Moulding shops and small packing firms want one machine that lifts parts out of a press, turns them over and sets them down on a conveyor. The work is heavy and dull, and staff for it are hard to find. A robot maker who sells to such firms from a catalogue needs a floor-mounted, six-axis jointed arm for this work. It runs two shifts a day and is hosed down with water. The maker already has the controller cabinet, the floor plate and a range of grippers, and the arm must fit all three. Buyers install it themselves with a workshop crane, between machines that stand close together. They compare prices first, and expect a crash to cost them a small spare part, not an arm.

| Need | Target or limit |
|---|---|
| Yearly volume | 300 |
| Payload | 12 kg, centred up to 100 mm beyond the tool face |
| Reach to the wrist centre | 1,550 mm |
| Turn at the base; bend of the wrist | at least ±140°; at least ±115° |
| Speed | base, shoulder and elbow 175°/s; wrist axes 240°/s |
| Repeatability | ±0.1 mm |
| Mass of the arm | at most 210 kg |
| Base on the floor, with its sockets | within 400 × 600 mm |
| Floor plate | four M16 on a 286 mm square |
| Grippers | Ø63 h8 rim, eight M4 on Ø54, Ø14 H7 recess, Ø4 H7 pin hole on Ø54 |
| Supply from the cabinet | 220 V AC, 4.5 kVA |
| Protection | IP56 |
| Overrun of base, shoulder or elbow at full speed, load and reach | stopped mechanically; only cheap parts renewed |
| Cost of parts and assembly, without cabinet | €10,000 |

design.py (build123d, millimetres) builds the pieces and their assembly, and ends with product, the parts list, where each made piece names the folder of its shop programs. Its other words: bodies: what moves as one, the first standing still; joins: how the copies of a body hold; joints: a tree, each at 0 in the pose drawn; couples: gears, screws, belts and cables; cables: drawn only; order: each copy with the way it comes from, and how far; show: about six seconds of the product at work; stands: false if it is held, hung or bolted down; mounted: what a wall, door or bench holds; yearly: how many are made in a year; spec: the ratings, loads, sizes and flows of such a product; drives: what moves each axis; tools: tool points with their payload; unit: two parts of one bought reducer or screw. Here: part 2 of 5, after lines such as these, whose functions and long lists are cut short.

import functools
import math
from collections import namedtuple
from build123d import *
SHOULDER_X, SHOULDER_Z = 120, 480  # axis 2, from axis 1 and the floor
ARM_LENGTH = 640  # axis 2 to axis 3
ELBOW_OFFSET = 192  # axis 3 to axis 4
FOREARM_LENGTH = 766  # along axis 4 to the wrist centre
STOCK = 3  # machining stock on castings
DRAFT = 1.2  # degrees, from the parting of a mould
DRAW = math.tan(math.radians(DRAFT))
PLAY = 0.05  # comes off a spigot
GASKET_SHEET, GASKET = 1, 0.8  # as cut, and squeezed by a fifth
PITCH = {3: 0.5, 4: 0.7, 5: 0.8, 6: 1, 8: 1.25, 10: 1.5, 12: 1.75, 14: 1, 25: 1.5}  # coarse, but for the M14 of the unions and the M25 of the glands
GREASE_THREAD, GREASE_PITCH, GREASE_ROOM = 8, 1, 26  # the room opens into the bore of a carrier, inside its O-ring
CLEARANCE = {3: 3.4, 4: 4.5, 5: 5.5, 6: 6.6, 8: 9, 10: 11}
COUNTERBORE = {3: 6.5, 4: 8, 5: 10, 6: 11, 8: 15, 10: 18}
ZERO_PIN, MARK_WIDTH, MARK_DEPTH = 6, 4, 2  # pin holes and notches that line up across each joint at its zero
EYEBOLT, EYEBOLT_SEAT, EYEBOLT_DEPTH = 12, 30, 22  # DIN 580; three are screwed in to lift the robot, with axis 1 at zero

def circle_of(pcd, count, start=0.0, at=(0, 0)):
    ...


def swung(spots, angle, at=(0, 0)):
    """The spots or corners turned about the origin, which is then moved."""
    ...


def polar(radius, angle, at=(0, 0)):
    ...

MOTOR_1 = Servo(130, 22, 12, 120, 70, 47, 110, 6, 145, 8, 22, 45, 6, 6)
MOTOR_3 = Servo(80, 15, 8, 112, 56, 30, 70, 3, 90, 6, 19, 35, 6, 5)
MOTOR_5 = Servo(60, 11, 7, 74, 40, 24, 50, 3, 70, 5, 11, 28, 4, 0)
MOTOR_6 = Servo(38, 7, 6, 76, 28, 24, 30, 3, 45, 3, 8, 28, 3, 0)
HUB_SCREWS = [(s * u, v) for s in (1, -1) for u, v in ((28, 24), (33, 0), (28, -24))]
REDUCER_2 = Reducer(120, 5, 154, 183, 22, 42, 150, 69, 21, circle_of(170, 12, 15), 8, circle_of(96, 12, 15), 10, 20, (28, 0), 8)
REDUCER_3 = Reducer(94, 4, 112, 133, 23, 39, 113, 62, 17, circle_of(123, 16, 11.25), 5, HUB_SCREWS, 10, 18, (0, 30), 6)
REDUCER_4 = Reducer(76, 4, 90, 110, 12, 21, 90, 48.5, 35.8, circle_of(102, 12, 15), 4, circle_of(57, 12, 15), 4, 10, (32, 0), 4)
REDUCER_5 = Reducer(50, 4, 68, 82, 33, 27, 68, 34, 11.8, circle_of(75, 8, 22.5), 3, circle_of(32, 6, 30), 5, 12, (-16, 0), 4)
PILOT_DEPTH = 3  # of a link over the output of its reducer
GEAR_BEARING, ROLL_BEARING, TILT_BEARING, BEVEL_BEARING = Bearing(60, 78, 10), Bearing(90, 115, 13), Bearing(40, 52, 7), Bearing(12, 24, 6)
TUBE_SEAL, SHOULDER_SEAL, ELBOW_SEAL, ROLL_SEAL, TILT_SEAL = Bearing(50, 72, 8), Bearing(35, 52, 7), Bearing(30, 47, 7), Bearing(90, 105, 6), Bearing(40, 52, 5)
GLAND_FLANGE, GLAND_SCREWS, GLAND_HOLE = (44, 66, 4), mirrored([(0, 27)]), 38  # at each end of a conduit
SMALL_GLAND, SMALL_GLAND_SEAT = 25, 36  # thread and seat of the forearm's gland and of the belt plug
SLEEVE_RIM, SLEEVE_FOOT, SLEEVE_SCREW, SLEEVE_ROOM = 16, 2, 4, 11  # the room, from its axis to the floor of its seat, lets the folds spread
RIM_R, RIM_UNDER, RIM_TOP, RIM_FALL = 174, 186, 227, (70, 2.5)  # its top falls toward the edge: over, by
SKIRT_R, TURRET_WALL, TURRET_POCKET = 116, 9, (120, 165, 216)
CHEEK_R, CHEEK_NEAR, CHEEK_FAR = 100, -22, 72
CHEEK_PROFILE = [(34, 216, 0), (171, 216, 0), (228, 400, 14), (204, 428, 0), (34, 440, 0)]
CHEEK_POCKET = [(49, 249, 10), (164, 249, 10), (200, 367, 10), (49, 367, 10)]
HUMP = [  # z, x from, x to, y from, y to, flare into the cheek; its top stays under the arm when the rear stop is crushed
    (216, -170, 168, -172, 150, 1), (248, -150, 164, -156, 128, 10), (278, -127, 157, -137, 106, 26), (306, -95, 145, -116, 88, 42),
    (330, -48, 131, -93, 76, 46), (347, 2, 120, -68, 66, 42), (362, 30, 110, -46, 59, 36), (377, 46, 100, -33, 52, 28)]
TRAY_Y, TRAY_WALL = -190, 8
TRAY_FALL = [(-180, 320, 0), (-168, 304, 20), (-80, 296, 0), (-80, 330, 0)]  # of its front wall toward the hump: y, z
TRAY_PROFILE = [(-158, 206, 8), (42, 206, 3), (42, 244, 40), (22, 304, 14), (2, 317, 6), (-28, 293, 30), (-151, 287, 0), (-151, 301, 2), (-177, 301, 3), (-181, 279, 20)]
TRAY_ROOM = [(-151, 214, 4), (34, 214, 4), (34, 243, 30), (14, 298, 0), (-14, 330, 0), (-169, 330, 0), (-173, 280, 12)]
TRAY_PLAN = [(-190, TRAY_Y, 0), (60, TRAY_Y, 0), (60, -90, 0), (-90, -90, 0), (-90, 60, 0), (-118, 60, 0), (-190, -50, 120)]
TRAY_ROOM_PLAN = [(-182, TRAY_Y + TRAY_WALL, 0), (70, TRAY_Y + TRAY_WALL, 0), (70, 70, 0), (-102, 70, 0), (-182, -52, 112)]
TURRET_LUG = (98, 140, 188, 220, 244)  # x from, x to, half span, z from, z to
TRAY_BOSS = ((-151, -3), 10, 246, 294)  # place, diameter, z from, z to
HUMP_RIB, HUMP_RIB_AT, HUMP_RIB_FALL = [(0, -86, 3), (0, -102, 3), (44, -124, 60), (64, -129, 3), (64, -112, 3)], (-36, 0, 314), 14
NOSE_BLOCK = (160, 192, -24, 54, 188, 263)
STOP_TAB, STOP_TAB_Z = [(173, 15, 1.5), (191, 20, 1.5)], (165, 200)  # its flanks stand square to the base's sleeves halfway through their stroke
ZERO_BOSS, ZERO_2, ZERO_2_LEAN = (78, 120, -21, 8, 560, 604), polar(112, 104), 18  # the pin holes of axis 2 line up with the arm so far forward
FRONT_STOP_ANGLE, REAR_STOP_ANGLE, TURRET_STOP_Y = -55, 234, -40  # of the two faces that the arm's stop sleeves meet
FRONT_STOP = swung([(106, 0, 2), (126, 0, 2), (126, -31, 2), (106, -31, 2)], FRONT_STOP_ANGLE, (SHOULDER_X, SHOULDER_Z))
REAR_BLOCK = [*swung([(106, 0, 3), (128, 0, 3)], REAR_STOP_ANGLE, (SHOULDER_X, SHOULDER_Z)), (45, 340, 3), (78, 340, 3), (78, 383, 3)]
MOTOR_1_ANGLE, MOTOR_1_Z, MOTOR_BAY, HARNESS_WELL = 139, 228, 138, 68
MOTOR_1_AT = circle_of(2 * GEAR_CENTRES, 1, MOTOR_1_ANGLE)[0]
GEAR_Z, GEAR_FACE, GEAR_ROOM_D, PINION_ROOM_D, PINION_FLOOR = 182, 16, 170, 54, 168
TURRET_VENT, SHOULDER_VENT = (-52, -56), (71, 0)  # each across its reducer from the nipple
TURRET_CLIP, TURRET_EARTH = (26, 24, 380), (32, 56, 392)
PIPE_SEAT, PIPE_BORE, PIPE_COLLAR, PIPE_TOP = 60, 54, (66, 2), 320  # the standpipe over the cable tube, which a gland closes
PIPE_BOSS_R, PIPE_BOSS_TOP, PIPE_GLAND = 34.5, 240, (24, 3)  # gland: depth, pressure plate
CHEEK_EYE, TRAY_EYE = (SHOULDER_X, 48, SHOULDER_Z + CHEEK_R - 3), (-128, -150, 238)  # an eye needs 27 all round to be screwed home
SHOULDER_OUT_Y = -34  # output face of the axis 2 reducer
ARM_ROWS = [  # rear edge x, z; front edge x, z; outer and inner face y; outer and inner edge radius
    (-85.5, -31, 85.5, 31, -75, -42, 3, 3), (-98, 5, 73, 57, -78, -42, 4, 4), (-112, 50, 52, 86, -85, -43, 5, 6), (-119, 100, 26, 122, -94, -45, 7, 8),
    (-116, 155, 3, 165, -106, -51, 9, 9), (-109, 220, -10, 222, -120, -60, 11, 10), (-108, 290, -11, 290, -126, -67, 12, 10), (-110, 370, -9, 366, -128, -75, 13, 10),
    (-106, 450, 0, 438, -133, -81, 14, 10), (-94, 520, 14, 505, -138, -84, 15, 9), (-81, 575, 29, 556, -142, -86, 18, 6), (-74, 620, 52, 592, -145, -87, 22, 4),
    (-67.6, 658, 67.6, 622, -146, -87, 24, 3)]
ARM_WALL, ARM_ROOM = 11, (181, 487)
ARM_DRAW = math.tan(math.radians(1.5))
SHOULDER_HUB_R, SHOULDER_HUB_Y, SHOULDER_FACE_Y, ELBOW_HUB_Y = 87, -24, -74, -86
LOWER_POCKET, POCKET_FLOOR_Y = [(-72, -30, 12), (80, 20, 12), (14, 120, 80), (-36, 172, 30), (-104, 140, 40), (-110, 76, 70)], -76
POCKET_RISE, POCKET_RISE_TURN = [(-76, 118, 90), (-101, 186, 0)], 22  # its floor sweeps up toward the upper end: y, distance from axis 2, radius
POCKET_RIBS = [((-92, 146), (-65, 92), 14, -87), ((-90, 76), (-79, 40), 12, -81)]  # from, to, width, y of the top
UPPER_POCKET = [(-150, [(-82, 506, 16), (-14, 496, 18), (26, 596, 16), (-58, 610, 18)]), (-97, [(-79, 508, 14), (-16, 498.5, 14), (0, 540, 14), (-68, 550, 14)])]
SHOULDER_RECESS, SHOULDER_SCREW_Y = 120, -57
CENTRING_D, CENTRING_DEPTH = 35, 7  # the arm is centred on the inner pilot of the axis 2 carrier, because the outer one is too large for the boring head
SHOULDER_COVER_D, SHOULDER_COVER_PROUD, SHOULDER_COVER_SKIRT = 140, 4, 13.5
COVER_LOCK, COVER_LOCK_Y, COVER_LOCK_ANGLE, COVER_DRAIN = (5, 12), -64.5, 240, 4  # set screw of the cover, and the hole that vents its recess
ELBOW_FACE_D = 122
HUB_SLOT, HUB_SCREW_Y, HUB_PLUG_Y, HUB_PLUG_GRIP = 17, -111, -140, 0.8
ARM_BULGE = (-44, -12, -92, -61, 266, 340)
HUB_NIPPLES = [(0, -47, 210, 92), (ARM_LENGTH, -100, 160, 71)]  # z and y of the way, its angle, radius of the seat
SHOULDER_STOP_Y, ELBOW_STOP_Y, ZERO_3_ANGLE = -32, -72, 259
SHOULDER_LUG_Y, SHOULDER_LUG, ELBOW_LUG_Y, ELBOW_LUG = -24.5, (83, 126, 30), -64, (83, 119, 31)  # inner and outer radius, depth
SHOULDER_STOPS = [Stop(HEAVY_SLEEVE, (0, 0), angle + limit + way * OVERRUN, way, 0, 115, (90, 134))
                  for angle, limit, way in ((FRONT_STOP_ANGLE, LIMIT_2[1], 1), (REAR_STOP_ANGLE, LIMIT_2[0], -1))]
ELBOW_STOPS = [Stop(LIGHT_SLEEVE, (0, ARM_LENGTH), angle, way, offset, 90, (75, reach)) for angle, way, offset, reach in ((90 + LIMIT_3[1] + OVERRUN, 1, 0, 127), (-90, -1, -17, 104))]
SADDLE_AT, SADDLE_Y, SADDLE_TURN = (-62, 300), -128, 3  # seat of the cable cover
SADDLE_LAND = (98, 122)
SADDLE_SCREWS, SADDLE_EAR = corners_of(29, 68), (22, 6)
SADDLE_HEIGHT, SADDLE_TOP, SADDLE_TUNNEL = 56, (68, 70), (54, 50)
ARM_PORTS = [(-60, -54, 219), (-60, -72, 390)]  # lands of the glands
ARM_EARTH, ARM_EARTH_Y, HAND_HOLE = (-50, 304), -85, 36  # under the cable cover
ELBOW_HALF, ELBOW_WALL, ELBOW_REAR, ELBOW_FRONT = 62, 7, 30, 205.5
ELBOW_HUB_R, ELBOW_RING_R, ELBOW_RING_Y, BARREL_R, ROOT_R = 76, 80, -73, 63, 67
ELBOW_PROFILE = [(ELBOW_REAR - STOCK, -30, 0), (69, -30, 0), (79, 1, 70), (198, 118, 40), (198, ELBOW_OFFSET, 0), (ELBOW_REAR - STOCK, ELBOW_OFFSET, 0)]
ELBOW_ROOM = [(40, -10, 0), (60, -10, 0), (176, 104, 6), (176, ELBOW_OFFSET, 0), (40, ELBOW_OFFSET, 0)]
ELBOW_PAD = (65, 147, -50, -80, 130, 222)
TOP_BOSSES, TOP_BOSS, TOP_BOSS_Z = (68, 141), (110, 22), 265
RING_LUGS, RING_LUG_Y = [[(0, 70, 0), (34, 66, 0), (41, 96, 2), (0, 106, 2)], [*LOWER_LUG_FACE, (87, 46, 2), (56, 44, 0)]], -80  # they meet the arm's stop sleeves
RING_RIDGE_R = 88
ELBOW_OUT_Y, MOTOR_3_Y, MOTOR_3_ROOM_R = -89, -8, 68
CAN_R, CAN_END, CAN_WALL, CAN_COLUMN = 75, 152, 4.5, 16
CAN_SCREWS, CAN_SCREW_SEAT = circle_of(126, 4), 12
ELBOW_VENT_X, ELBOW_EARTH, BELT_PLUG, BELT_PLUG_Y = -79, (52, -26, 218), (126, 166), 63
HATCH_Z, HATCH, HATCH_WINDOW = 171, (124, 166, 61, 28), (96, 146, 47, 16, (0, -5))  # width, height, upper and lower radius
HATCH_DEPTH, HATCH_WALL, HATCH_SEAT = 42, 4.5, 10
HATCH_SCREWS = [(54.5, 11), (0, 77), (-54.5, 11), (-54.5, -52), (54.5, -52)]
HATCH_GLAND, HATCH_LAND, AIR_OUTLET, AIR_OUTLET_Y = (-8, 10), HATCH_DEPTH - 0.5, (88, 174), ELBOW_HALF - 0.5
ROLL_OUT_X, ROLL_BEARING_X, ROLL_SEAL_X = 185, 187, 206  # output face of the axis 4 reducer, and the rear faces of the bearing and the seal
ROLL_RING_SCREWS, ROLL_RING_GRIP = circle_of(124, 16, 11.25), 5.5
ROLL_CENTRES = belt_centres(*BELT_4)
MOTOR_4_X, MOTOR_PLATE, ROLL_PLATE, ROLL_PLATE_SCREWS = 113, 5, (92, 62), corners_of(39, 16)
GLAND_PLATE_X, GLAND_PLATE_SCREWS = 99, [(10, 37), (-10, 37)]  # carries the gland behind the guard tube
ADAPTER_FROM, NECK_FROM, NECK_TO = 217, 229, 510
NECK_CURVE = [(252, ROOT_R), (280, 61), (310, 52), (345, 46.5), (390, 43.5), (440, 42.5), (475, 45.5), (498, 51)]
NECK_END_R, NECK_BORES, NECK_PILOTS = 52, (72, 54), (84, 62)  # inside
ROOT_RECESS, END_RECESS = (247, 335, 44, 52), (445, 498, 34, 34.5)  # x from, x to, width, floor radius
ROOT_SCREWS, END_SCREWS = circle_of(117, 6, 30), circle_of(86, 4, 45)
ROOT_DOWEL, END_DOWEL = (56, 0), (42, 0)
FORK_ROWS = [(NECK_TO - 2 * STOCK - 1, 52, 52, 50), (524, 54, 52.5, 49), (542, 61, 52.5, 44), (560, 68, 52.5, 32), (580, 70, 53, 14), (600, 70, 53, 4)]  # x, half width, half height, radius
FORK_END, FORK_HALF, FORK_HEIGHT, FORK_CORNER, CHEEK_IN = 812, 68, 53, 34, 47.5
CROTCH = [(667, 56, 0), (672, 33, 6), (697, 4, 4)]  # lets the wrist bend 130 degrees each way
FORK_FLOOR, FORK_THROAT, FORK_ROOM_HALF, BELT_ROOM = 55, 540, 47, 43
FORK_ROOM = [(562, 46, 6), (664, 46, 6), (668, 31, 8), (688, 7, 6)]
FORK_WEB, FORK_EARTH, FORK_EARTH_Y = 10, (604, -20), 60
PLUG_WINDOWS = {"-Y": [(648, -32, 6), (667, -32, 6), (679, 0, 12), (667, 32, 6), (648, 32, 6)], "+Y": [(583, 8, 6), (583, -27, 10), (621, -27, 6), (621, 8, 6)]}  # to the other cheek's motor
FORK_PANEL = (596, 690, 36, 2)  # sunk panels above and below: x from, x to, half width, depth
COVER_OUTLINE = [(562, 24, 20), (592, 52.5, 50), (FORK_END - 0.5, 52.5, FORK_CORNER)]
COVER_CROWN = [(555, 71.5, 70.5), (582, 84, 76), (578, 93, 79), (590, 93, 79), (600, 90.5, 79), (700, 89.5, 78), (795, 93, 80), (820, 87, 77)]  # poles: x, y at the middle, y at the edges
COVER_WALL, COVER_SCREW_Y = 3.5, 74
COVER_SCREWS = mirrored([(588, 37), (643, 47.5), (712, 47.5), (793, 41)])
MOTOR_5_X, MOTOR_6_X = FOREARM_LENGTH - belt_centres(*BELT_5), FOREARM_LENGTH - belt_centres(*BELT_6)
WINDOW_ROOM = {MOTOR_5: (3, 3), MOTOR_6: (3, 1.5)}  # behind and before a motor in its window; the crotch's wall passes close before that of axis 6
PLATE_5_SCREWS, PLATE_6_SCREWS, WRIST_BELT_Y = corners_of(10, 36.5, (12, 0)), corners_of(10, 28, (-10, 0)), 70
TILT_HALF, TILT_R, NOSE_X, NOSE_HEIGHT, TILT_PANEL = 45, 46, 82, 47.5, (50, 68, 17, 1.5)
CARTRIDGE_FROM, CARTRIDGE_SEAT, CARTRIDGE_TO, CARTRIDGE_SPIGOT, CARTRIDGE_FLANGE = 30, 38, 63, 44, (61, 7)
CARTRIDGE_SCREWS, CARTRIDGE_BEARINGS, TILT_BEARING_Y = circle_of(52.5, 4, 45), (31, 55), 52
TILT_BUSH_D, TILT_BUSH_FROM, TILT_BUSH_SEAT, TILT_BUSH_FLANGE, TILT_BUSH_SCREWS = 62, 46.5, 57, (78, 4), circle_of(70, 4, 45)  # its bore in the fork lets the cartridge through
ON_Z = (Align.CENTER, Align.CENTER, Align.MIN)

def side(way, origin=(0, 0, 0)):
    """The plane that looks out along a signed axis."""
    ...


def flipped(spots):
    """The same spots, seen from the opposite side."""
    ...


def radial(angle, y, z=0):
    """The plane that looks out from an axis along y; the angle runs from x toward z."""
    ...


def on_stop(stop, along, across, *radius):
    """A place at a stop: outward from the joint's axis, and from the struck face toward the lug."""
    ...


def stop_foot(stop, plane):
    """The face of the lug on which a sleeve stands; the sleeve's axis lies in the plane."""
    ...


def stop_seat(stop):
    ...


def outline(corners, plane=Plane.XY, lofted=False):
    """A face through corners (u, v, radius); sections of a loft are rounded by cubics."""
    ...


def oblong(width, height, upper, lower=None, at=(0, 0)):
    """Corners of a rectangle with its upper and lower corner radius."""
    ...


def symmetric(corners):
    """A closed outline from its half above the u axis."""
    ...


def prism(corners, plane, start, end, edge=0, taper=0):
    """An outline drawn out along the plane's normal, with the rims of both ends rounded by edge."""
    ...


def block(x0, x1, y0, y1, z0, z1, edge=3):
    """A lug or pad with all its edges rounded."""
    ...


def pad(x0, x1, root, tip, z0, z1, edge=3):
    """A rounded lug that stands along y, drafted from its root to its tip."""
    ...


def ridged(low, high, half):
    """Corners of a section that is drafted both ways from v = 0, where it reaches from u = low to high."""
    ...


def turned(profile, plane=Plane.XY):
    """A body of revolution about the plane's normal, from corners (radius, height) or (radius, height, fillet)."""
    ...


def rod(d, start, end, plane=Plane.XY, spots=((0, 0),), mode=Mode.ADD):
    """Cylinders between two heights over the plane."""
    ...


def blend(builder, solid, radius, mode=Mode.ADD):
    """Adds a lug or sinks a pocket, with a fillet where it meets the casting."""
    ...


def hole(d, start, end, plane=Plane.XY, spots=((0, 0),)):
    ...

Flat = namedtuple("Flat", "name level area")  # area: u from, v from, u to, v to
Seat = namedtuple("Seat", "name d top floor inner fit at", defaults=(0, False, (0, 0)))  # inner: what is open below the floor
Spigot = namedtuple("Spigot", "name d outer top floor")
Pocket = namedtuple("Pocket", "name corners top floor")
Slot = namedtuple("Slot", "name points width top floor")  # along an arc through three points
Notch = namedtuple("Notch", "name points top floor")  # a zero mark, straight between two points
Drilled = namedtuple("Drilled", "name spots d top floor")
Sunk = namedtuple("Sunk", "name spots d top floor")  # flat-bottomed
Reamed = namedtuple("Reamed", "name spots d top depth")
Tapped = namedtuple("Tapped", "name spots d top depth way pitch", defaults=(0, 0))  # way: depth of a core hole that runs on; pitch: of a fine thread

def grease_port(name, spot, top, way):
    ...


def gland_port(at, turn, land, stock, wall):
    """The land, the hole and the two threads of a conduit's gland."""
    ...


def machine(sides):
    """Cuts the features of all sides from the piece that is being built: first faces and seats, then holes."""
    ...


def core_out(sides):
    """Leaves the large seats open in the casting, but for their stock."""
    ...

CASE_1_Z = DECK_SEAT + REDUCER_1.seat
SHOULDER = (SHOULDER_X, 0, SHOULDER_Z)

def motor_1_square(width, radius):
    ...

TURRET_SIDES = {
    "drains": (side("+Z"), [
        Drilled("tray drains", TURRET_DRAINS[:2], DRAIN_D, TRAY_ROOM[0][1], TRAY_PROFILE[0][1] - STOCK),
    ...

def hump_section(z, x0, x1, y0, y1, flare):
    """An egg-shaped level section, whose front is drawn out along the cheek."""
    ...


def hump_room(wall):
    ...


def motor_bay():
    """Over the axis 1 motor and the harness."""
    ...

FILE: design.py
@functools.cache
def turret_casting():
    """Drafted both ways from the near edge of the cheek, where the mould parts."""
    with BuildPart() as tray:
        add(prism(TRAY_PROFILE, Plane.XZ, -TRAY_Y + 1, -70, taper=-DRAFT))
        add(prism(TRAY_PLAN, Plane.XY, RIM_UNDER, 340), mode=Mode.INTERSECT)
        add(prism(TRAY_ROOM, Plane.XZ, -80, -TRAY_Y) & prism(TRAY_ROOM_PLAN, Plane.XY, RIM_UNDER, 340), mode=Mode.SUBTRACT)
        add(prism(TRAY_FALL, Plane.YZ, -40, 60), mode=Mode.SUBTRACT)
        fillet(tray.faces().sort_by(Axis.Y)[0].edges(), 2)
    with BuildPart() as cheek:
        add(prism(CHEEK_PROFILE, Plane.XZ, -CHEEK_FAR, -CHEEK_NEAR))
        rod(2 * CHEEK_R, -CHEEK_FAR, -CHEEK_NEAR, side("-Y", SHOULDER))
        fillet(cheek.edges(Select.NEW).filter_by(Axis.Y), 12)
        draft(cheek.faces().filter_by(Axis.Y, reverse=True), side("+Y", (0, CHEEK_NEAR, 0)), DRAFT)
        fillet(cheek.faces().sort_by(Axis.Y)[0].edges(), 4)
        for lug in (pad(*ZERO_BOSS, 2.5), prism(FRONT_STOP, Plane.XZ, -CHEEK_NEAR - 5, -TURRET_STOP_Y, taper=DRAFT), pad(*NOSE_BLOCK, 2.5)):
            blend(cheek, lug, 3)
        for x, *spot in (TURRET_CLIP, TURRET_EARTH):
            rod(18, x, CHEEK_PROFILE[0][0] + 6, side("+X"), [spot])
        rod(2 * CHEEK_R - 10, CHEEK_FAR - 1, CHEEK_FAR + STOCK, side("+Y", SHOULDER))
    cheek_pocket = prism(CHEEK_POCKET, Plane.XZ, -CHEEK_NEAR - 12, -CHEEK_FAR - 90, edge=6, taper=-DRAFT)
    with BuildPart() as wells:
        add(motor_bay())
        rod(22, RIM_UNDER, SHOULDER_Z, spots=[TURRET_VENT])
    x0, x1, span, z0, z1 = TURRET_LUG
    lugs = [pad(x0, x1, root, tip, z0, z1) for root, tip in ((CHEEK_FAR - 6, span), (-80, -span))]
    with BuildPart() as hump:
        loft([hump_section(*row) for row in HUMP])
        blend(hump, prism(HUMP_RIB, Plane(Pos(HUMP_RIB_AT) * Rot(0, HUMP_RIB_FALL, 0)), 0, -TRAY_WALL, edge=2.5), 3)
        blend(hump, lugs[1], 3)
        add([hump_room(TURRET_WALL), wells.part, cheek_pocket], mode=Mode.SUBTRACT)
        split(bisect_by=Plane.XY.offset(RIM_TOP - 4))
    with BuildPart() as rim:
        add(turned([(0, CASE_1_Z - STOCK), (SKIRT_R, CASE_1_Z - STOCK), (SKIRT_R + 1, RIM_UNDER, 2), (RIM_R, RIM_UNDER, 2), (RIM_R, RIM_TOP - RIM_FALL[1], 4), (RIM_R - RIM_FALL[0], RIM_TOP), (0, RIM_TOP)]))
        for lug in lugs:
            blend(rim, lug, 3)
    with BuildPart() as turret:
        add(tray.part)
        rod(*TRAY_BOSS[1:], spots=TRAY_BOSS[:1])
        add(wells.part, mode=Mode.SUBTRACT)
        add(cheek.part)
        add(cheek_pocket, mode=Mode.SUBTRACT)
        add(rim.part)
        inner, outer, roof = TURRET_POCKET
        pocket = outline([(inner, RIM_UNDER - 5, 0), (outer, RIM_UNDER - 5, 0), (outer - 1, roof, 6), (inner + 1, roof, 6)], Plane.XZ.rotated((0, 0, MOTOR_1_ANGLE + 45)))
        revolve(pocket, Axis.Z, 270, mode=Mode.SUBTRACT)
        rod(PINION_ROOM_D + 16, PINION_FLOOR - 8, RIM_UNDER + 4, spots=[MOTOR_1_AT])
        add(prism(motor_1_square(MOTOR_1.frame, 30), Plane.XY, RIM_TOP - 22, MOTOR_1_Z + STOCK))
        add([prism(symmetric(STOP_TAB), Plane.XY, *STOP_TAB_Z, edge=1), prism(REAR_BLOCK, Plane.XZ, -CHEEK_NEAR - 5, -TURRET_STOP_Y, 1.5, DRAFT)])
        rod(EYEBOLT_SEAT - 2, TRAY_PROFILE[0][1] + 2, TRAY_EYE[2] + 2, spots=[TRAY_EYE[:2]])
        add(prism(symmetric([(-PIPE_BOSS_R, PIPE_BOSS_R, PIPE_BOSS_R - 0.5), (PIPE_BOSS_R + 5, PIPE_BOSS_R, 4)]), Plane.XY, RIM_TOP - 2, PIPE_BOSS_TOP))
        core_out(TURRET_SIDES)
        hole(PIPE_SEAT - 2 * STOCK, CASE_1_Z, PIPE_BOSS_TOP)
        hole(SHOULDER_SEAL.bore + 7, 0, CHEEK_FAR, side("+Y", SHOULDER))
        add(hump.part)
    return turret.part


def make_turret():
    with BuildPart() as turret:
        add(turret_casting())
        machine(TURRET_SIDES)
    return turret.part


# ================================================================ lower arm
SADDLE = Plane(side("-Y", (SADDLE_AT[0], 0, SADDLE_AT[1])).location * Rot(0, 0, SADDLE_TURN))
ARM_SADDLE_SCREWS = [(p.X, p.Z) for p in (SADDLE.from_local_coords(s) for s in SADDLE_SCREWS)]
SADDLE_EARS = [oblong(2 * abs(u) + SADDLE_EAR[0], SADDLE_EAR[0], SADDLE_EAR[0] / 2 - 1, at=(0, v)) for u, v in SADDLE_SCREWS[::2]]
ARM_HUB_SCREWS = [(u, v + ARM_LENGTH) for u, v in HUB_SCREWS]
ARM_STOPS = [*((stop, SHOULDER_STOP_Y, SHOULDER_LUG_Y) for stop in SHOULDER_STOPS), *((stop, ELBOW_STOP_Y, ELBOW_LUG_Y) for stop in ELBOW_STOPS)]
ARM_STOP_FEET = [stop_foot(stop, Plane.XZ.offset(-y)) for stop, y, _ in ARM_STOPS]
HUB_RIM, COVER_LOCK_R = math.hypot(*ARM_ROWS[0][:2]), SHOULDER_RECESS / 2 + COVER_LOCK[1]
ARM_SIDES = {
    "inner side": (side("+Y"), [
        Seat("shoulder face", 2 * SHOULDER_HUB_R + 4, SHOULDER_HUB_Y + STOCK, SHOULDER_HUB_Y, REDUCER_2.front_d - 4),
        Seat("reducer room", REDUCER_2.front_d + 2, SHOULDER_HUB_Y, SHOULDER_OUT_Y + PILOT_DEPTH),
        Seat("carrier face", REDUCER_2.out_d + 1, SHOULDER_OUT_Y + PILOT_DEPTH, SHOULDER_OUT_Y),
        Seat("axis 2 pilot", CENTRING_D, SHOULDER_OUT_Y, SHOULDER_OUT_Y - CENTRING_DEPTH, 0, True),
        Reamed("axis 2 dowel", [REDUCER_2.dowel], REDUCER_2.dowel_d, SHOULDER_OUT_Y, 10),
        Seat("elbow face", ELBOW_FACE_D + 4, ELBOW_HUB_Y + STOCK, ELBOW_HUB_Y, 0, False, (0, -ARM_LENGTH)),
        Seat("axis 3 pilot", REDUCER_3.out_d, ELBOW_HUB_Y, ELBOW_OUT_Y, 0, True, (0, -ARM_LENGTH)),
        Reamed("axis 3 dowel", [(REDUCER_3.dowel[0], REDUCER_3.dowel[1] - ARM_LENGTH)], REDUCER_3.dowel_d, ELBOW_OUT_Y, 8),
        *(Seat("grease room", GREASE_ROOM, face, y - GREASE_THREAD / 2, at=(0, -z)) for face, (z, y, _, _) in zip((SHOULDER_OUT_Y, ELBOW_OUT_Y), HUB_NIPPLES)),
        *(Pocket("stop seat", flipped(stop_seat(stop)), top, y - SLEEVE_ROOM) for stop, y, top in ARM_STOPS),
        *(f for x, y, z in ARM_PORTS for f in gland_port((x, -z), 0, y, 2, 24)),
        Reamed("zero pin hole", flipped(swung([ZERO_2], ZERO_2_LEAN)), ZERO_PIN, SHOULDER_LUG_Y, 10),
        Notch("axis 3 zero mark", flipped([polar(ELBOW_LUG[0] + n, ZERO_3_ANGLE, (0, ARM_LENGTH)) for n in (-3, 10)]), ELBOW_LUG_Y, ELBOW_LUG_Y - MARK_DEPTH)]),
    **{f"stop {k}": (foot, [Tapped("stop screw", [(0, 0)], SLEEVE_SCREW, 0, 7.5)]) for k, foot in enumerate(ARM_STOP_FEET, 1)},
    **{f"nipple {k}": (radial(angle, y, z), [grease_port("grease nipple", (0, 0), seat, seat - GREASE_ROOM / 2 + 1)]) for k, (z, y, angle, seat) in enumerate(HUB_NIPPLES, 2)},
    "cover lock": (radial(COVER_LOCK_ANGLE, COVER_LOCK_Y), [
        Drilled("key way", [(0, 0)], CLEARANCE[COVER_LOCK[0]], HUB_RIM + 0.5, COVER_LOCK_R), Tapped("set screw", [(0, 0)], COVER_LOCK[0], COVER_LOCK_R, COVER_LOCK[1] + 2 * PITCH[COVER_LOCK[0]])]),
    "cover drain": (radial(-90, SHOULDER_SCREW_Y - COVER_DRAIN / 2 - 0.5), [Drilled("drain", [(0, 0)], COVER_DRAIN, HUB_RIM + 0.5, SHOULDER_RECESS / 2 - 1)]),
    "outer side": (side("-Y"), [
        Seat("cover land", SHOULDER_COVER_D + 1, -SHOULDER_FACE_Y + STOCK, -SHOULDER_FACE_Y, SHOULDER_RECESS - 2 * STOCK),
        Seat("screw recess", SHOULDER_RECESS, -SHOULDER_FACE_Y, -SHOULDER_SCREW_Y, 0, True),
        Drilled("axis 2 screws", REDUCER_2.threads, CLEARANCE[10], -SHOULDER_SCREW_Y, -SHOULDER_OUT_Y - 1),
        Pocket("cable cover land", oblong(130, 168, 12, at=SADDLE_AT), -SADDLE_Y + 4, -SADDLE_Y),
        Tapped("cable cover screws", ARM_SADDLE_SCREWS, 5, -SADDLE_Y, 11),
        Sunk("seat of the earth tag", [ARM_EARTH], 16, -ARM_EARTH_Y + 2, -ARM_EARTH_Y),
        Tapped("earth screw", [ARM_EARTH], 5, -ARM_EARTH_Y, 11),
        *(Slot("screw recess", ARM_HUB_SCREWS[k:k + 3], HUB_SLOT, -ARM_ROWS[-1][4] + 1, -HUB_SCREW_Y) for k in (0, 3)),
        Drilled("axis 3 screws", ARM_HUB_SCREWS, CLEARANCE[REDUCER_3.thread], -HUB_SCREW_Y, -ELBOW_OUT_Y - 1)])}

def arm_section(row, wall=0, half=False):
    """A section across the lower arm, or its front half; its flanks are drafted toward the outer face."""
    x0, z0, x1, z1, outer, inner, r_outer, r_inner = row
    across = Vector(x1 - x0, 0, z1 - z0)
    plane = Plane(((x0 + x1) / 2, 0, (z0 + z1) / 2), x_dir=across, z_dir=across.cross(Vector(0, 1, 0)))
    w, rear = across.length / 2 - wall, not half
    r_outer, r_inner = (max(r - wall, 5) if wall else r for r in (r_outer, r_inner))
    wide, narrow = (w + way * ARM_DRAW * (inner - outer - 2 * wall) / 2 for way in (1, -1))
    return outline([(wide, inner - wall, r_inner), (-wide * rear, inner - wall, r_inner * rear), (-narrow * rear, outer + wall, r_outer * rear), (narrow, outer + wall, r_outer)], plane, True)


def arm_room(wall, low, high):
    with BuildPart() as room:
        loft([arm_section(row, wall) for row in ARM_ROWS[4:10]])
        rod(400, low, high, mode=Mode.INTERSECT)
    return room.part


def stop_lug(stops, top, inner, reach, depth):
    """The cast sector under and between a joint's two stop sleeves."""
    first, second = stops
    middle = first.angle + (second.angle - first.angle) % 360 / 2
    corners = [on_stop(first, inner - 20, 0, 0), on_stop(first, reach, 0, 4), (*polar(1.08 * reach, middle, first.about), reach / 2),
               on_stop(second, reach, 0, 4), on_stop(second, inner - 20, 0, 0)]
    with BuildPart() as lug:
        add(prism(corners, Plane.XZ, -top + depth, -top, taper=DRAFT))
        hole(2 * inner, 0, -top + depth, Plane.XZ, [first.about])
    return lug.part


@functools.cache
def arm_casting():
    """Drafted toward its outer face, with its pockets and the recess of the shoulder screws."""
    with BuildPart() as room:
        add(arm_room(ARM_WALL, *ARM_ROOM))
        rod(18, -SADDLE_Y - 16, -SADDLE_Y + 5, Plane.XZ, ARM_SADDLE_SCREWS, Mode.SUBTRACT)
        hole(14, 50, -ARM_EARTH_Y + 1, Plane.XZ, [ARM_EARTH])
    with BuildPart() as upper_pocket:
        loft([outline(corners, Plane.XZ.offset(-y), True) for y, corners in UPPER_POCKET])
        fillet(upper_pocket.faces().sort_by(Axis.Y)[-1].edges(), 10)
    with BuildPart() as lower_pocket:
        add(prism(LOWER_POCKET, Plane.XZ, -POCKET_FLOOR_Y - 5, 150, taper=-2))
        floor = [(POCKET_FLOOR_Y, -100, 0), *POCKET_RISE, (-160, POCKET_RISE[-1][1], 0), (-160, -100, 0)]
        add(prism(floor, Plane(Rot(0, -POCKET_RISE_TURN, 0) * Plane.YZ.location), -150, 150), mode=Mode.INTERSECT)
        floors = lower_pocket.faces().filter_by(lambda f: f.normal_at().Y > 0.8)
        fillet([edge for edge in floors.edges() if floors.edges().count(edge) == 1], 10)
        for start, end, width, top in POCKET_RIBS:
            rib = swung(oblong(math.dist(start, end) + width, width, width / 2 - 0.5, at=(math.dist(start, end) / 2, 0)), math.degrees(math.atan2(end[1] - start[1], end[0] - start[0])), start)
            add(prism(rib, Plane.XZ, -top, -POCKET_FLOOR_Y - 5, 3, -10), mode=Mode.SUBTRACT)
    with BuildPart() as shank:
        loft([arm_section(row) for row in ARM_ROWS])
        blend(shank, block(*ARM_BULGE, 6), 4)
        blend(shank, upper_pocket.part, 3, Mode.SUBTRACT)
    with BuildPart() as arm:
        hubs = [revolve(arm_section(ARM_ROWS[k], half=True), Axis((0, 0, z), (0, way, 0)), 180, mode=Mode.PRIVATE) for k, z, way in ((0, 0, 1), (-1, ARM_LENGTH, -1))]
        add(shank.part.solid().fuse(*hubs, glue=True))
        rod(2 * SHOULDER_HUB_R, 50, -SHOULDER_HUB_Y - STOCK, Plane.XZ)
        rod(ELBOW_FACE_D, 95, -ELBOW_HUB_Y - STOCK, Plane.XZ, [(0, ARM_LENGTH)])
        add([prism(oblong(*SADDLE_LAND, 5), SADDLE, -SADDLE_Y + STOCK, 96, taper=-DRAFT), *(prism(ear, SADDLE, -SADDLE_Y + STOCK, 110, taper=-DRAFT) for ear in SADDLE_EARS)])
        add([stop_lug(SHOULDER_STOPS, SHOULDER_LUG_Y, *SHOULDER_LUG), stop_lug(ELBOW_STOPS, ELBOW_LUG_Y, *ELBOW_LUG)])
        add([prism(oblong(GLAND_FLANGE[0] + 4, GLAND_FLANGE[1] + 4, 11, at=(x, z)), Plane.XZ, -y - 2, -y + 14, taper=-8) for x, y, z in ARM_PORTS])
        for z, y, angle, seat in HUB_NIPPLES:
            rod(GREASE_THREAD + 5, seat - 8, seat, radial(angle, y, z))
        add(room.part, mode=Mode.SUBTRACT)
        hole(HAND_HOLE, 104, 140, Plane.XZ, [ARM_EARTH])
        for x, y, z in ARM_PORTS:  # the core of the room is carried through the ports
            hole(GLAND_HOLE - 2 * STOCK, -y - 3, -y + 24, Plane.XZ, [(x, z)])
        add(lower_pocket.part, mode=Mode.SUBTRACT)
        core_out({"inner side": ARM_SIDES["inner side"]})
        r, low, high = SHOULDER_RECESS / 2 - STOCK, STOCK - SHOULDER_SCREW_Y, STOCK + 1 - SHOULDER_FACE_Y
        add(turned([(0, low), (r - 1, low), (r, high), (0, high)], Plane.XZ), mode=Mode.SUBTRACT)
    return arm.part


def make_lower_arm():
    with BuildPart() as arm:
        add(arm_casting())
        machine(ARM_SIDES)
    return arm.part


CABLE_COVER_SIDES = {
    "underside": (side("-Z"), [
        Flat("seat", 0, (-55, -85, 55, 85)),
        Drilled("screws", SADDLE_SCREWS, CLEARANCE[5], 0, -SADDLE_EAR[1] - 2)]),
    "top": (side("+Z"), [Sunk("screw seats", SADDLE_SCREWS, COUNTERBORE[5], SADDLE_EAR[1] + 1, SADDLE_EAR[1] - 2.5)])}


@functools.cache
def saddle_skin():
    """A dome with two flat sides; z is out from the arm."""
    (width, length), (top_w, top_l) = SADDLE_LAND, SADDLE_TOP
    with BuildPart() as cover:
        rows = [(-2, width + 16, length - 1, 15), (18, width + 1, length - 14, 19), (38, top_w + 14, top_l + 21, 19), (SADDLE_HEIGHT, top_w, top_l, 14)]
        loft([outline(oblong(w, n, r), Plane.XY.offset(z), True) for z, w, n, r in rows])
        fillet(cover.faces().sort_by(Axis.Z)[-1].edges(), 4)
        add(prism(oblong(width - 1, 2 * length, 0), Plane.XY, -2, SADDLE_HEIGHT + 1, taper=2), mode=Mode.INTERSECT)
        add([prism(ear, Plane.XY, -2, SADDLE_EAR[1], taper=3) for ear in SADDLE_EARS])
    return cover.part


def saddle_tunnel(floor, corner):
    """For the user's hose package; its sides have the draft of its core print."""
    tunnel, roof = SADDLE_TUNNEL
    half = lambda z: tunnel / 2 + (roof / 2 - z) * math.tan(math.radians(2))
    return prism([(half(floor), floor, corner), (half(roof), roof, 22), (-half(roof), roof, 22), (-half(floor), floor, corner)], Plane.XZ, -SADDLE_LAND[1], SADDLE_LAND[1])


@functools.cache
def cable_cover_casting():
    with BuildPart() as cover:
        add(saddle_skin())
        add(saddle_tunnel(SADDLE_EAR[1] + 1, 4), mode=Mode.SUBTRACT)
    return cover.part


def make_cable_cover():
    with BuildPart() as cable_cover:
        add(cable_cover_casting())
        machine(CABLE_COVER_SIDES)
    return cable_cover.part


# ================================================================ elbow
CASE_3_Y = ELBOW_OUT_Y + REDUCER_3.seat
CHAMBER_3_Y = ELBOW_OUT_Y + REDUCER_3.length + 3
CASE_4_X = ROLL_OUT_X - REDUCER_4.seat
ROLL_WALL_X = CASE_4_X - 19
ELBOW_VENT_AT = (CHAMBER_3_Y - 3, HATCH_Z)  # seen from the rear
AXIS_4 = (0, 0, ELBOW_OFFSET)
HATCH_PLANE = side("-X", (0, 0, HATCH_Z))
ROLL_LEDGE_X = MOTOR_4_X + MOTOR_PLATE
ROLL_LEDGE_SCREWS = [(u, v + HATCH_Z - ELBOW_OFFSET + ROLL_CENTRES) for u, v in ROLL_PLATE_SCREWS]
GLAND_LEDGE_X, GLAND_LEDGE_SCREWS = GLAND_PLATE_X + MOTOR_PLATE, [(u, HATCH_Z - ELBOW_OFFSET - v) for u, v in GLAND_PLATE_SCREWS]
ELBOW_SIDES = {
    "motor side": (side("+Y"), [
        Seat("can land", 2 * ELBOW_HUB_R + 4, ELBOW_HALF + STOCK + 1, ELBOW_HALF + 1, 108),
        Seat("motor face", 109, MOTOR_3_Y + STOCK, MOTOR_3_Y, ELBOW_SEAL.bore + 8),
        Seat("motor pilot", MOTOR_3.pilot, MOTOR_3_Y, MOTOR_3_Y - MOTOR_3.pilot_h - 1, ELBOW_SEAL.bore + 8, True),
        Seat("input seal", ELBOW_SEAL.outside, MOTOR_3_Y - MOTOR_3.pilot_h - 1, MOTOR_3_Y - MOTOR_3.pilot_h - 3 - ELBOW_SEAL.width, ELBOW_SEAL.bore + 8, True),
        Tapped("motor screws", circle_of(MOTOR_3.pcd, 4, 45), 6, MOTOR_3_Y, 10),
        Tapped("can screws", CAN_SCREWS, 6, ELBOW_HALF + 1, 15),
        Sunk("seat of the belt plug", flipped([BELT_PLUG]), SMALL_GLAND_SEAT, BELT_PLUG_Y + 2, BELT_PLUG_Y),
        Tapped("belt plug", flipped([BELT_PLUG]), SMALL_GLAND, BELT_PLUG_Y, 18),
        Notch("axis 4 zero mark", flipped([(ELBOW_FRONT + n, ELBOW_OFFSET) for n in (-10, 3)]), ROOT_R, ROOT_R - MARK_DEPTH),
        Sunk("seat of the air outlet", flipped([AIR_OUTLET]), 22, BARREL_R, AIR_OUTLET_Y),
        Tapped("air outlet", flipped([AIR_OUTLET]), 14, AIR_OUTLET_Y, ELBOW_WALL + 1)]),
    "arm side": (side("-Y"), [
        Seat("flange room", REDUCER_3.flange_d + 2, -RING_LUG_Y, -CASE_3_Y, REDUCER_3.pilot_d - 2 * STOCK),
        Seat("reducer pilot", REDUCER_3.pilot_d, -CASE_3_Y, -CHAMBER_3_Y, ELBOW_SEAL.bore + 8, True),
        Tapped("reducer screws", REDUCER_3.holes, 5, -CASE_3_Y, 16),
        Notch("axis 3 zero mark", [polar(ELBOW_RING_R + n, ZERO_3_ANGLE) for n in (0, 4)], -ELBOW_RING_Y, -ELBOW_RING_Y - 11)]),
    "front": (side("+X", AXIS_4), [
        Flat("front face", ELBOW_FRONT, (-ROOT_R, -ROOT_R, ROOT_R, ROOT_R)),
        Seat("roll bearing", ROLL_BEARING.outside, ELBOW_FRONT, ROLL_BEARING_X, REDUCER_4.flange_d - 2 * STOCK, True),
        Seat("flange room", REDUCER_4.flange_d + 0.5, ROLL_BEARING_X, CASE_4_X, REDUCER_4.pilot_d - 2 * STOCK),
        Seat("reducer pilot", REDUCER_4.pilot_d, CASE_4_X, ROLL_WALL_X - 2, REDUCER_4.pilot_d, True),
        Tapped("clamp ring screws", ROLL_RING_SCREWS, 4, ELBOW_FRONT, 12),
        Tapped("reducer screws", REDUCER_4.holes, 4, CASE_4_X, 10)]),
    "rear": (HATCH_PLANE, [
        Pocket("cover land", oblong(2 * BARREL_R + 0.6, HATCH[1] + 20, 12, at=(0, -8)), -ELBOW_REAR + STOCK + 1, -ELBOW_REAR),
        Tapped("cover screws", flipped(HATCH_SCREWS), 5, -ELBOW_REAR, 11),
        Sunk("seat of the grease vent", [ELBOW_VENT_AT], 14, -ELBOW_VENT_X + 2, -ELBOW_VENT_X),
        Tapped("grease vent", [ELBOW_VENT_AT], 6, -ELBOW_VENT_X, 10, -ELBOW_VENT_X - REDUCER_3.pilot_d / 2 + 1),
        Sunk("seat of the earth tag", [(ELBOW_EARTH[1], HATCH_Z - ELBOW_EARTH[2])], 18, 1 - ELBOW_EARTH[0], -ELBOW_EARTH[0]),
        Tapped("earth screw", [(ELBOW_EARTH[1], HATCH_Z - ELBOW_EARTH[2])], 5, -ELBOW_EARTH[0], 11),
        Sunk("motor plate seats", ROLL_LEDGE_SCREWS, 16, -ROLL_LEDGE_X + 2, -ROLL_LEDGE_X),
        Tapped("motor plate screws", ROLL_LEDGE_SCREWS, 5, -ROLL_LEDGE_X, 13),
        Sunk("gland plate seats", GLAND_LEDGE_SCREWS, 16, -GLAND_LEDGE_X + 2, -GLAND_LEDGE_X),
        Tapped("gland plate screws", GLAND_LEDGE_SCREWS, 5, -GLAND_LEDGE_X, 13)])}


@functools.cache
def elbow_casting():
    """Drafted both ways from its middle plane, where the mould parts."""
    along, rear = side("+X", AXIS_4), ELBOW_REAR - STOCK
    with BuildPart() as room:
        add(prism(ELBOW_ROOM, Plane.XZ, ELBOW_WALL - ELBOW_HALF, ELBOW_HALF - ELBOW_WALL))
        rod(2 * (BARREL_R - ELBOW_WALL), ELBOW_ROOM[0][0], ROLL_WALL_X, along)
        hole(2 * BARREL_R - 2, ROLL_WALL_X, ELBOW_FRONT, along)
        hole(2 * ELBOW_HUB_R - 2, -ELBOW_HALF, MOTOR_3_Y + STOCK, side("+Y"))
        rod(2 * MOTOR_3_ROOM_R, MOTOR_3_Y + STOCK, ELBOW_HALF + 10, side("+Y"))
        hole(CAN_COLUMN, ELBOW_HALF - 22, ELBOW_HALF + 12, side("+Y"), CAN_SCREWS)
        add(prism(oblong(*HATCH_WINDOW), side("+X", (0, 0, HATCH_Z)), rear - 5, ELBOW_ROOM[0][0] + 5))
        for way in (1, -1):  # ledges of the axis 4 motor plate
            z = ELBOW_OFFSET - ROLL_CENTRES
            add(block(ROLL_LEDGE_X + 1, ROLL_LEDGE_X + 22, *sorted((way * 32, way * 60)), z - 26, z + 26), mode=Mode.SUBTRACT)
        hole(14, -ROLL_LEDGE_X + 2, -ROLL_LEDGE_X - 6, HATCH_PLANE, ROLL_LEDGE_SCREWS)
        add(block(GLAND_LEDGE_X + 1, GLAND_LEDGE_X + 19, -BARREL_R, BARREL_R, ELBOW_OFFSET + 30, ELBOW_OFFSET + BARREL_R, 0.4), mode=Mode.SUBTRACT)  # rib of the gland plate
        hole(12, -GLAND_LEDGE_X + 2, -GLAND_LEDGE_X - 6, HATCH_PLANE, GLAND_LEDGE_SCREWS)
        hole(13, -rear + 1, -ELBOW_REAR - 16, HATCH_PLANE, flipped(HATCH_SCREWS))
        x, y, z = ELBOW_EARTH
        add(block(x - 0.5, x + 17, y - 6.5, y + 6.5, z - 6.5, ELBOW_OFFSET + BARREL_R, 1), mode=Mode.SUBTRACT)
    with BuildPart() as elbow:
        add([prism(ELBOW_PROFILE, Plane.XZ, 0, way * ELBOW_HALF, taper=DRAFT) for way in (1, -1)])
        fillet(elbow.edges().filter_by(lambda e: abs(e.center().Y) > ELBOW_HALF - 1 and e.center().X > 70 and e.center().Z < ELBOW_OFFSET - 1), 12)
        add(turned([(0, rear), (BARREL_R, rear), (BARREL_R, 150, 200), (ROOT_R, 184, 100), (ROOT_R, ELBOW_FRONT + STOCK), (0, ELBOW_FRONT + STOCK)], along))
        fillet(elbow.edges(Select.NEW).filter_by(lambda e: e.center().X > ELBOW_REAR + 5), 6)
        for x in TOP_BOSSES:
            plan = [(u, v, TOP_BOSS[1] / 2 - 2 if v else 0) for u, v, _ in ridged(x - TOP_BOSS[1] / 2, x + TOP_BOSS[1] / 2, TOP_BOSS[0] / 2)]
            blend(elbow, prism(plan, Plane.XY, TOP_BOSS_Z + 1, ELBOW_OFFSET + 8, taper=-4) & prism(ridged(0, TOP_BOSS_Z, BARREL_R), Plane.ZY, -2 * x, 0), 4)
        blend(elbow, pad(*ELBOW_PAD, 2), 4)
        can_land = ELBOW_HALF + STOCK + 1
        add(turned([(0, ELBOW_RING_Y), (ELBOW_RING_R, ELBOW_RING_Y, 2), (ELBOW_RING_R - ELBOW_RING_Y * DRAW, 0), (ELBOW_HUB_R, can_land), (0, can_land)], side("+Y")))
        rod(SMALL_GLAND_SEAT - 2, ELBOW_HALF - 12, BELT_PLUG_Y + 2, side("+Y"), flipped([BELT_PLUG]))
        add([prism(lug, Plane.XZ, inner, -RING_LUG_Y, taper=DRAFT) for lug, inner in zip(RING_LUGS, (BARREL_R + 1, 45))])
        add(prism(RING_LUGS[0], Plane.XZ, BARREL_R + 1, ELBOW_HALF - 3, taper=-DRAFT) & prism(ELBOW_PROFILE, Plane.XZ, 0, -RING_LUG_Y))  # ties the upper lug to the wall
        ridge = outline([(70, -ELBOW_RING_Y, 0), (RING_RIDGE_R, -ELBOW_RING_Y, 0), (RING_RIDGE_R + 1, 50, 0), (70, 50, 0)], Plane((0, 0, 0), x_dir=(4, 0, 1), z_dir=(1, 0, -4)))
        revolve(ridge, Axis((0, 0, 0), (0, -1, 0)), 64)
        add(room.part, mode=Mode.SUBTRACT)
        core_out(ELBOW_SIDES)
        hole(ELBOW_SEAL.bore + 8, -40, 0, side("+Y"))
    return elbow.part


def make_elbow_housing():
    with BuildPart() as elbow:
        add(elbow_casting())
        machine(ELBOW_SIDES)
    return elbow.part


CAN_LENGTH = CAN_END - ELBOW_HALF - 1 - GASKET
CAN_SIDES = {
    "mouth": (side("-Z"), [
        Flat("gasket face", 0, (-CAN_R, -CAN_R, CAN_R, CAN_R)),
        Drilled("screws", CAN_SCREWS, CLEARANCE[6], 0, -CAN_SCREW_SEAT - 2)]),
    "end": (side("+Z"), [Sunk("screw wells", CAN_SCREWS, COUNTERBORE[6], CAN_LENGTH, CAN_SCREW_SEAT)])}


def can_skin():
    return turned([(0, -2), (CAN_R + 1, -2), (CAN_R - 1, CAN_LENGTH, 8), (0, CAN_LENGTH)])


def can_room():
    with BuildPart() as room:
        add(turned([(0, -5), (CAN_R + 1 - CAN_WALL, -5), (CAN_R - 1 - CAN_WALL, CAN_LENGTH - CAN_WALL, 3), (0, CAN_LENGTH - CAN_WALL)]))
        for k in range(len(CAN_SCREWS)):  # columns of the screws
            column = prism(oblong(30, CAN_COLUMN + 4, 8, at=(CAN_SCREWS[0][0] + 5, 0)), Plane.XY, CAN_LENGTH, -8, taper=1)
            add(column.rotate(Axis.Z, 90 * k), mode=Mode.SUBTRACT)
    return room.part


def make_motor_can():
    with BuildPart() as can:
        add(can_skin())
        add(can_room(), mode=Mode.SUBTRACT)
        machine(CAN_SIDES)
    return can.part


HATCH_SIDES = {
    "mouth": (side("-Z"), [
        Flat("gasket face", 0, (-HATCH[0] / 2, -HATCH[1] / 2, HATCH[0] / 2, HATCH[1] / 2)),
        Drilled("screws", flipped(HATCH_SCREWS), CLEARANCE[5], 0, -HATCH_SEAT - 2)]),
    "crown": (side("+Z"), [
        *(Pocket("screw notch", oblong(*((21, 11) if u else (11, 21)), 5.2, at=(u + math.copysign(5, u), v) if u else (u, v + 5)), HATCH_DEPTH, HATCH_SEAT) for u, v in HATCH_SCREWS),
        *gland_port(HATCH_GLAND, 0, HATCH_LAND, HATCH_DEPTH - HATCH_LAND, HATCH_WALL + 2)])}


def hatch_dome(wall):
    width, height, upper, lower = HATCH
    with BuildPart() as dome:
        add(prism(oblong(width - 2 * wall, height - 2 * wall, upper - wall, lower - wall), Plane.XY, -2 - bool(wall), HATCH_DEPTH - wall, taper=2))
        fillet(dome.faces().sort_by(Axis.Z)[-1].edges(), 22 - wall)
    return dome.part


def hatch_room():
    with BuildPart() as room:
        add(hatch_dome(HATCH_WALL))
        for spot in HATCH_SCREWS:
            with Locations((*spot, -4)):
                Cone(8, 9.5, HATCH_DEPTH + 4, align=ON_Z, mode=Mode.SUBTRACT)
        with Locations(*((*spot, HATCH_LAND - 10) for spot in swung(GLAND_SCREWS, 0, HATCH_GLAND))):
            Cone(5.5, 6.5, 10, align=ON_Z, mode=Mode.SUBTRACT)
    return room.part


def make_elbow_cover():
    with BuildPart() as hatch:
        add(hatch_dome(0))
        add(hatch_room(), mode=Mode.SUBTRACT)
        machine(HATCH_SIDES)
    return hatch.part


# ================================================================ forearm
def recess_side(angle, recess, name):
    x0, x1, width, floor = recess
    plane = Plane(Rot(angle - 90, 0, 0) * Plane.XY.location)
    return plane, [Pocket(name, oblong(x1 - x0, width, 9, at=((x0 + x1) / 2, 0)), ROOT_R + 1, floor)]


NECK_SIDES = {
    "root": (side("-X"), [
        Flat("root face", -NECK_FROM, (-ROOT_R, -ROOT_R, ROOT_R, ROOT_R)),
        Seat("adapter pilot", NECK_PILOTS[0], -NECK_FROM, -NECK_FROM - 4, NECK_BORES[0], True),
        Drilled("root screws", ROOT_SCREWS, CLEARANCE[6], -NECK_FROM, -ROOT_RECESS[0] - 1),
        Reamed("root dowel", [ROOT_DOWEL], 5, -NECK_FROM, 8)]),
    "end": (side("+X"), [
        Flat("end face", NECK_TO, (-NECK_END_R, -NECK_END_R, NECK_END_R, NECK_END_R)),
        Seat("fork pilot", NECK_PILOTS[1], NECK_TO, NECK_TO - 4, NECK_BORES[1], True),
        Drilled("end screws", END_SCREWS, CLEARANCE[8], NECK_TO, END_RECESS[1] - 1),
        Reamed("end dowel", [END_DOWEL], 5, NECK_TO, 7)]),
    **{f"root recess {k + 1}": recess_side(30 + 60 * k, ROOT_RECESS, "screw recess") for k in range(len(ROOT_SCREWS))},
    **{f"end recess {k + 1}": recess_side(45 + 90 * k, END_RECESS, "screw recess") for k in range(len(END_SCREWS))}}


@functools.cache
def neck_skin():
    with BuildPart() as neck:
        with BuildSketch():
            with BuildLine():
                Spline(*NECK_CURVE, tangents=((1, 0), (1, 0.25)))
                Polyline(NECK_CURVE[-1], (NECK_TO - 6, NECK_END_R), (NECK_TO + 2, NECK_END_R), (NECK_TO + 2, 0), (NECK_FROM - 2, 0), (NECK_FROM - 2, ROOT_R), NECK_CURVE[0])
            make_face()
        revolve(axis=Axis.X)
    return neck.part


@functools.cache
def neck_core(prints):
    """The way of the wrist's cables."""
    root, end = (d / 2 for d in NECK_BORES)
    x0, x1 = NECK_FROM - STOCK - prints, NECK_TO + STOCK + prints
    return turned([(0, x0), (root, x0), (root, 238, 6), (44, 252, 10), (43, 305, 60), (38, 350, 200), (35, 410, 60), (end, 450, 60), (end, x1), (0, x1)], Plane.YZ)


def make_forearm_neck():
    with BuildPart() as neck:
        add(neck_skin())
        add(neck_core(5), mode=Mode.SUBTRACT)
        machine(NECK_SIDES)
    return neck.part


WRIST_AT = (FOREARM_LENGTH, 0)
COVER_AREA = (545, -FORK_HEIGHT, FORK_END, FORK_HEIGHT)


def motor_window(motor, motor_x, stock=0):
    """The opening of a cheek in which a motor slides to tension its belt."""
    behind, before = WINDOW_ROOM[motor]
    return oblong(behind + motor.frame + before - 2 * stock, motor.frame + 3 - 2 * stock, 5 + stock, at=(motor_x + (before - behind) / 2, 0))


def fork_side(motor, motor_x, seat, screws):
    return [Flat("cover land", FORK_HALF, COVER_AREA),
            Pocket("motor plate seat", [(u + motor_x, v, r) for u, v, r in seat], FORK_HALF, FORK_FLOOR),
            Pocket("motor window", motor_window(motor, motor_x), FORK_HALF, FORK_FLOOR - motor.flange - motor.screw - 0.5),
            Tapped("cover screws", COVER_SCREWS, 4, FORK_HALF, 8),
            Tapped("motor plate screws", [(u + motor_x, v) for u, v in screws], 4, FORK_FLOOR, 9)]


FORK_SIDES = {
    "near side": (side("-Y"), [
        *fork_side(MOTOR_5, MOTOR_5_X, oblong(46, 2 * BELT_ROOM, 6, at=(12, 0)), PLATE_5_SCREWS),
        Seat("flange room", REDUCER_5.flange_d + 1, FORK_HALF, FORK_FLOOR, REDUCER_5.pilot_d - 2 * STOCK, False, WRIST_AT),
        Seat("reducer pilot", REDUCER_5.pilot_d, FORK_FLOOR, CHEEK_IN - 3, REDUCER_5.pilot_d, True, WRIST_AT),
        Tapped("reducer screws", [(u + FOREARM_LENGTH, v) for u, v in REDUCER_5.holes], 3, FORK_FLOOR, 10)]),
    "far side": (side("+Y"), [
        *fork_side(MOTOR_6, MOTOR_6_X, oblong(58, 72, 6, at=(-3, 0)), PLATE_6_SCREWS),
        Seat("flange room", TILT_BUSH_FLANGE[0] + 1, FORK_HALF, TILT_BUSH_SEAT, TILT_BUSH_D - 2 * STOCK, False, WRIST_AT),
        Seat("bearing bush", TILT_BUSH_D, TILT_BUSH_SEAT, CHEEK_IN - 3, TILT_BUSH_D, True, WRIST_AT),
        Tapped("bush screws", swung(TILT_BUSH_SCREWS, 0, WRIST_AT), 3, TILT_BUSH_SEAT, 7),
        Sunk("seat of the earth tag", flipped([FORK_EARTH]), 16, FORK_EARTH_Y + 1, FORK_EARTH_Y),
        Tapped("earth screw", flipped([FORK_EARTH]), 5, FORK_EARTH_Y, 11)]),
    "rear": (side("-X"), [
        Flat("end of the spigot", -NECK_TO + STOCK, (-NECK_END_R, -NECK_END_R, NECK_END_R, NECK_END_R)),
        Spigot("neck spigot", NECK_PILOTS[1] - PLAY, 2 * NECK_END_R + 30, -NECK_TO + STOCK, -NECK_TO),
        Tapped("neck screws", END_SCREWS, 8, -NECK_TO, 19),
        Reamed("neck dowel", [END_DOWEL], 5, -NECK_TO, 7),
        Sunk("seat of the gland", [(0, 0)], SMALL_GLAND_SEAT, -NECK_TO + STOCK, -NECK_TO),
        Tapped("gland", [(0, 0)], SMALL_GLAND, -NECK_TO, FORK_WEB)]),
    "top": (side("+Z"), [Notch("axis 5 zero mark", [(FOREARM_LENGTH, CHEEK_IN + n) for n in (-3, 10)], FORK_HEIGHT, FORK_HEIGHT - MARK_DEPTH)])}

@functools.cache
def fork_casting():
    """Drafted both ways from its middle plane, where the mould parts."""
    x0 = FORK_THROAT
    with BuildPart() as fork:
        loft([outline(oblong(2 * w, 2 * h, r), Plane.YZ.offset(x), True) for x, w, h, r in FORK_ROWS])
        start, half, tall = FORK_ROWS[-1][0] - 12, FORK_HALF + STOCK + 0.5, FORK_HEIGHT + 5
        cheeks = [(u, v, FORK_CORNER * (u > FOREARM_LENGTH and v != 0)) for u, v, _ in ridged(start, FORK_END + 0.5, FORK_HEIGHT - 0.01)]
        add(prism(cheeks, Plane.XZ, -half - 1, half + 1) & prism(ridged(-half, half, tall), Plane.YZ, NECK_TO, FORK_END + 10))
        add(prism(ridged(NECK_TO - 2 * STOCK, FORK_END + 10, tall), Plane.XZ, -half - 1, half + 1), mode=Mode.INTERSECT)
        walls = [prism(ridged(*sorted((way * (CHEEK_IN - 0.5), way * half)), tall), Plane.YZ, NECK_TO, FORK_END + 20) for way in (1, -1)]
        add(prism(symmetric([(FORK_END + 10, CROTCH[0][1], 0), *CROTCH]), Plane.XZ, -FORK_FLOOR, FORK_FLOOR) - walls, mode=Mode.SUBTRACT)
        p0, p1, p_half, depth = FORK_PANEL
        for plane in (side("+Z"), side("-Z")):
            add(prism(symmetric([(p0, p_half - 12, 14), (p1, p_half, 10)]), plane, FORK_HEIGHT + 1, FORK_HEIGHT - depth, taper=30), mode=Mode.SUBTRACT)
        add(prism(symmetric(FORK_ROOM), Plane.XZ, -FORK_ROOM_HALF, FORK_ROOM_HALF, edge=4), mode=Mode.SUBTRACT)
        add(turned([(0, NECK_TO + FORK_WEB), (NECK_BORES[1] / 2, NECK_TO + FORK_WEB, 3), (NECK_BORES[1] / 2, x0 - 8, 10), (42, x0 + 14, 10), (42, x0 + 40), (0, x0 + 40)], Plane.YZ), mode=Mode.SUBTRACT)
        belt_room = symmetric([(MOTOR_5_X - 31, 29, 8), (MOTOR_5_X + 14, BELT_ROOM - 4, 30), (FOREARM_LENGTH - 20, BELT_ROOM - 4, 12)])
        for plane, motor, motor_x in ((side("-Y"), MOTOR_5, MOTOR_5_X), (side("+Y"), MOTOR_6, MOTOR_6_X)):
            add(prism(belt_room, plane, FORK_FLOOR + STOCK, half + 1), mode=Mode.SUBTRACT)
            add(prism(motor_window(motor, motor_x, STOCK), plane, 30, half + 1), mode=Mode.SUBTRACT)
        add([prism(window, side(way), FORK_ROOM_HALF - 6, FORK_HALF - 1) for way, window in PLUG_WINDOWS.items()], mode=Mode.SUBTRACT)
        rod(14, FORK_FLOOR, FORK_EARTH_Y + 1, side("+Y"), flipped([FORK_EARTH]))
        rod(TILT_BUSH_FLANGE[0], FORK_FLOOR, TILT_BUSH_SEAT + STOCK, side("+Y"), [WRIST_AT])
        core_out(FORK_SIDES)
    return fork.part


def make_wrist_fork():
    with BuildPart() as fork:
        add(fork_casting())
        machine(FORK_SIDES)
    return fork.part


COVER_SIDES = {
    "mouth": (side("-Z"), [
        Flat("gasket face", -FORK_HALF - GASKET, (COVER_OUTLINE[0][0], -FORK_HEIGHT, FORK_END, FORK_HEIGHT)),
        Drilled("screws", COVER_SCREWS, CLEARANCE[4], -FORK_HALF - GASKET, -COVER_SCREW_Y - 2)]),
    "crown": (side("+Z"), [Sunk("screw seats", COVER_SCREWS, COUNTERBORE[4], 90, COVER_SCREW_Y)])}


def cover_dome(wall):
    with BuildPart() as dome:
        poles = [[(x, -56, edge - wall), (x, 0, 2 * middle - edge - wall), (x, 56, edge - wall)] for x, middle, edge in COVER_CROWN]
        add(Solid.extrude(Face.make_bezier_surface(poles), (0, 0, -40)))
        (x0, z0, r0), (x1, z1, r1), (x2, z2, r2) = COVER_OUTLINE
        plan = symmetric([(x0 + wall, z0 - wall / 2, r0 - wall), (x1 + wall / 2, z1 - wall, r1 - wall), (x2 - wall, z2 - wall, r2 - wall)])
        add(prism(plan, Plane.XY, FORK_HALF + GASKET - 2 - bool(wall), 95, taper=2), mode=Mode.INTERSECT)
    return dome.part


def cover_room():
    with BuildPart() as room:
        add(cover_dome(COVER_WALL))
        for spot in COVER_SCREWS:
            with Locations((*spot, FORK_HALF - 6)):
                Cone(6, 7.5, 30, align=ON_Z, mode=Mode.SUBTRACT)
    return room.part


def cover_skin():
    with BuildPart() as cover:
        add(cover_dome(0))
        fillet(cover.faces().sort_by(Axis.Z)[-1].edges(), 2.5)
    return cover.part


def make_wrist_cover():
    with BuildPart() as cover:
        add(cover_skin())
        add(cover_room(), mode=Mode.SUBTRACT)
        machine(COVER_SIDES)
    return cover.part


# ================================================================ wrist
def cartridge_seat(top):
    return [Seat("cartridge room", CARTRIDGE_FLANGE[0] + 1, top, CARTRIDGE_SEAT, CARTRIDGE_SPIGOT - 2 * STOCK, top == NOSE_X),
            Tapped("cartridge screws", CARTRIDGE_SCREWS, 4, CARTRIDGE_SEAT, 8.5)]
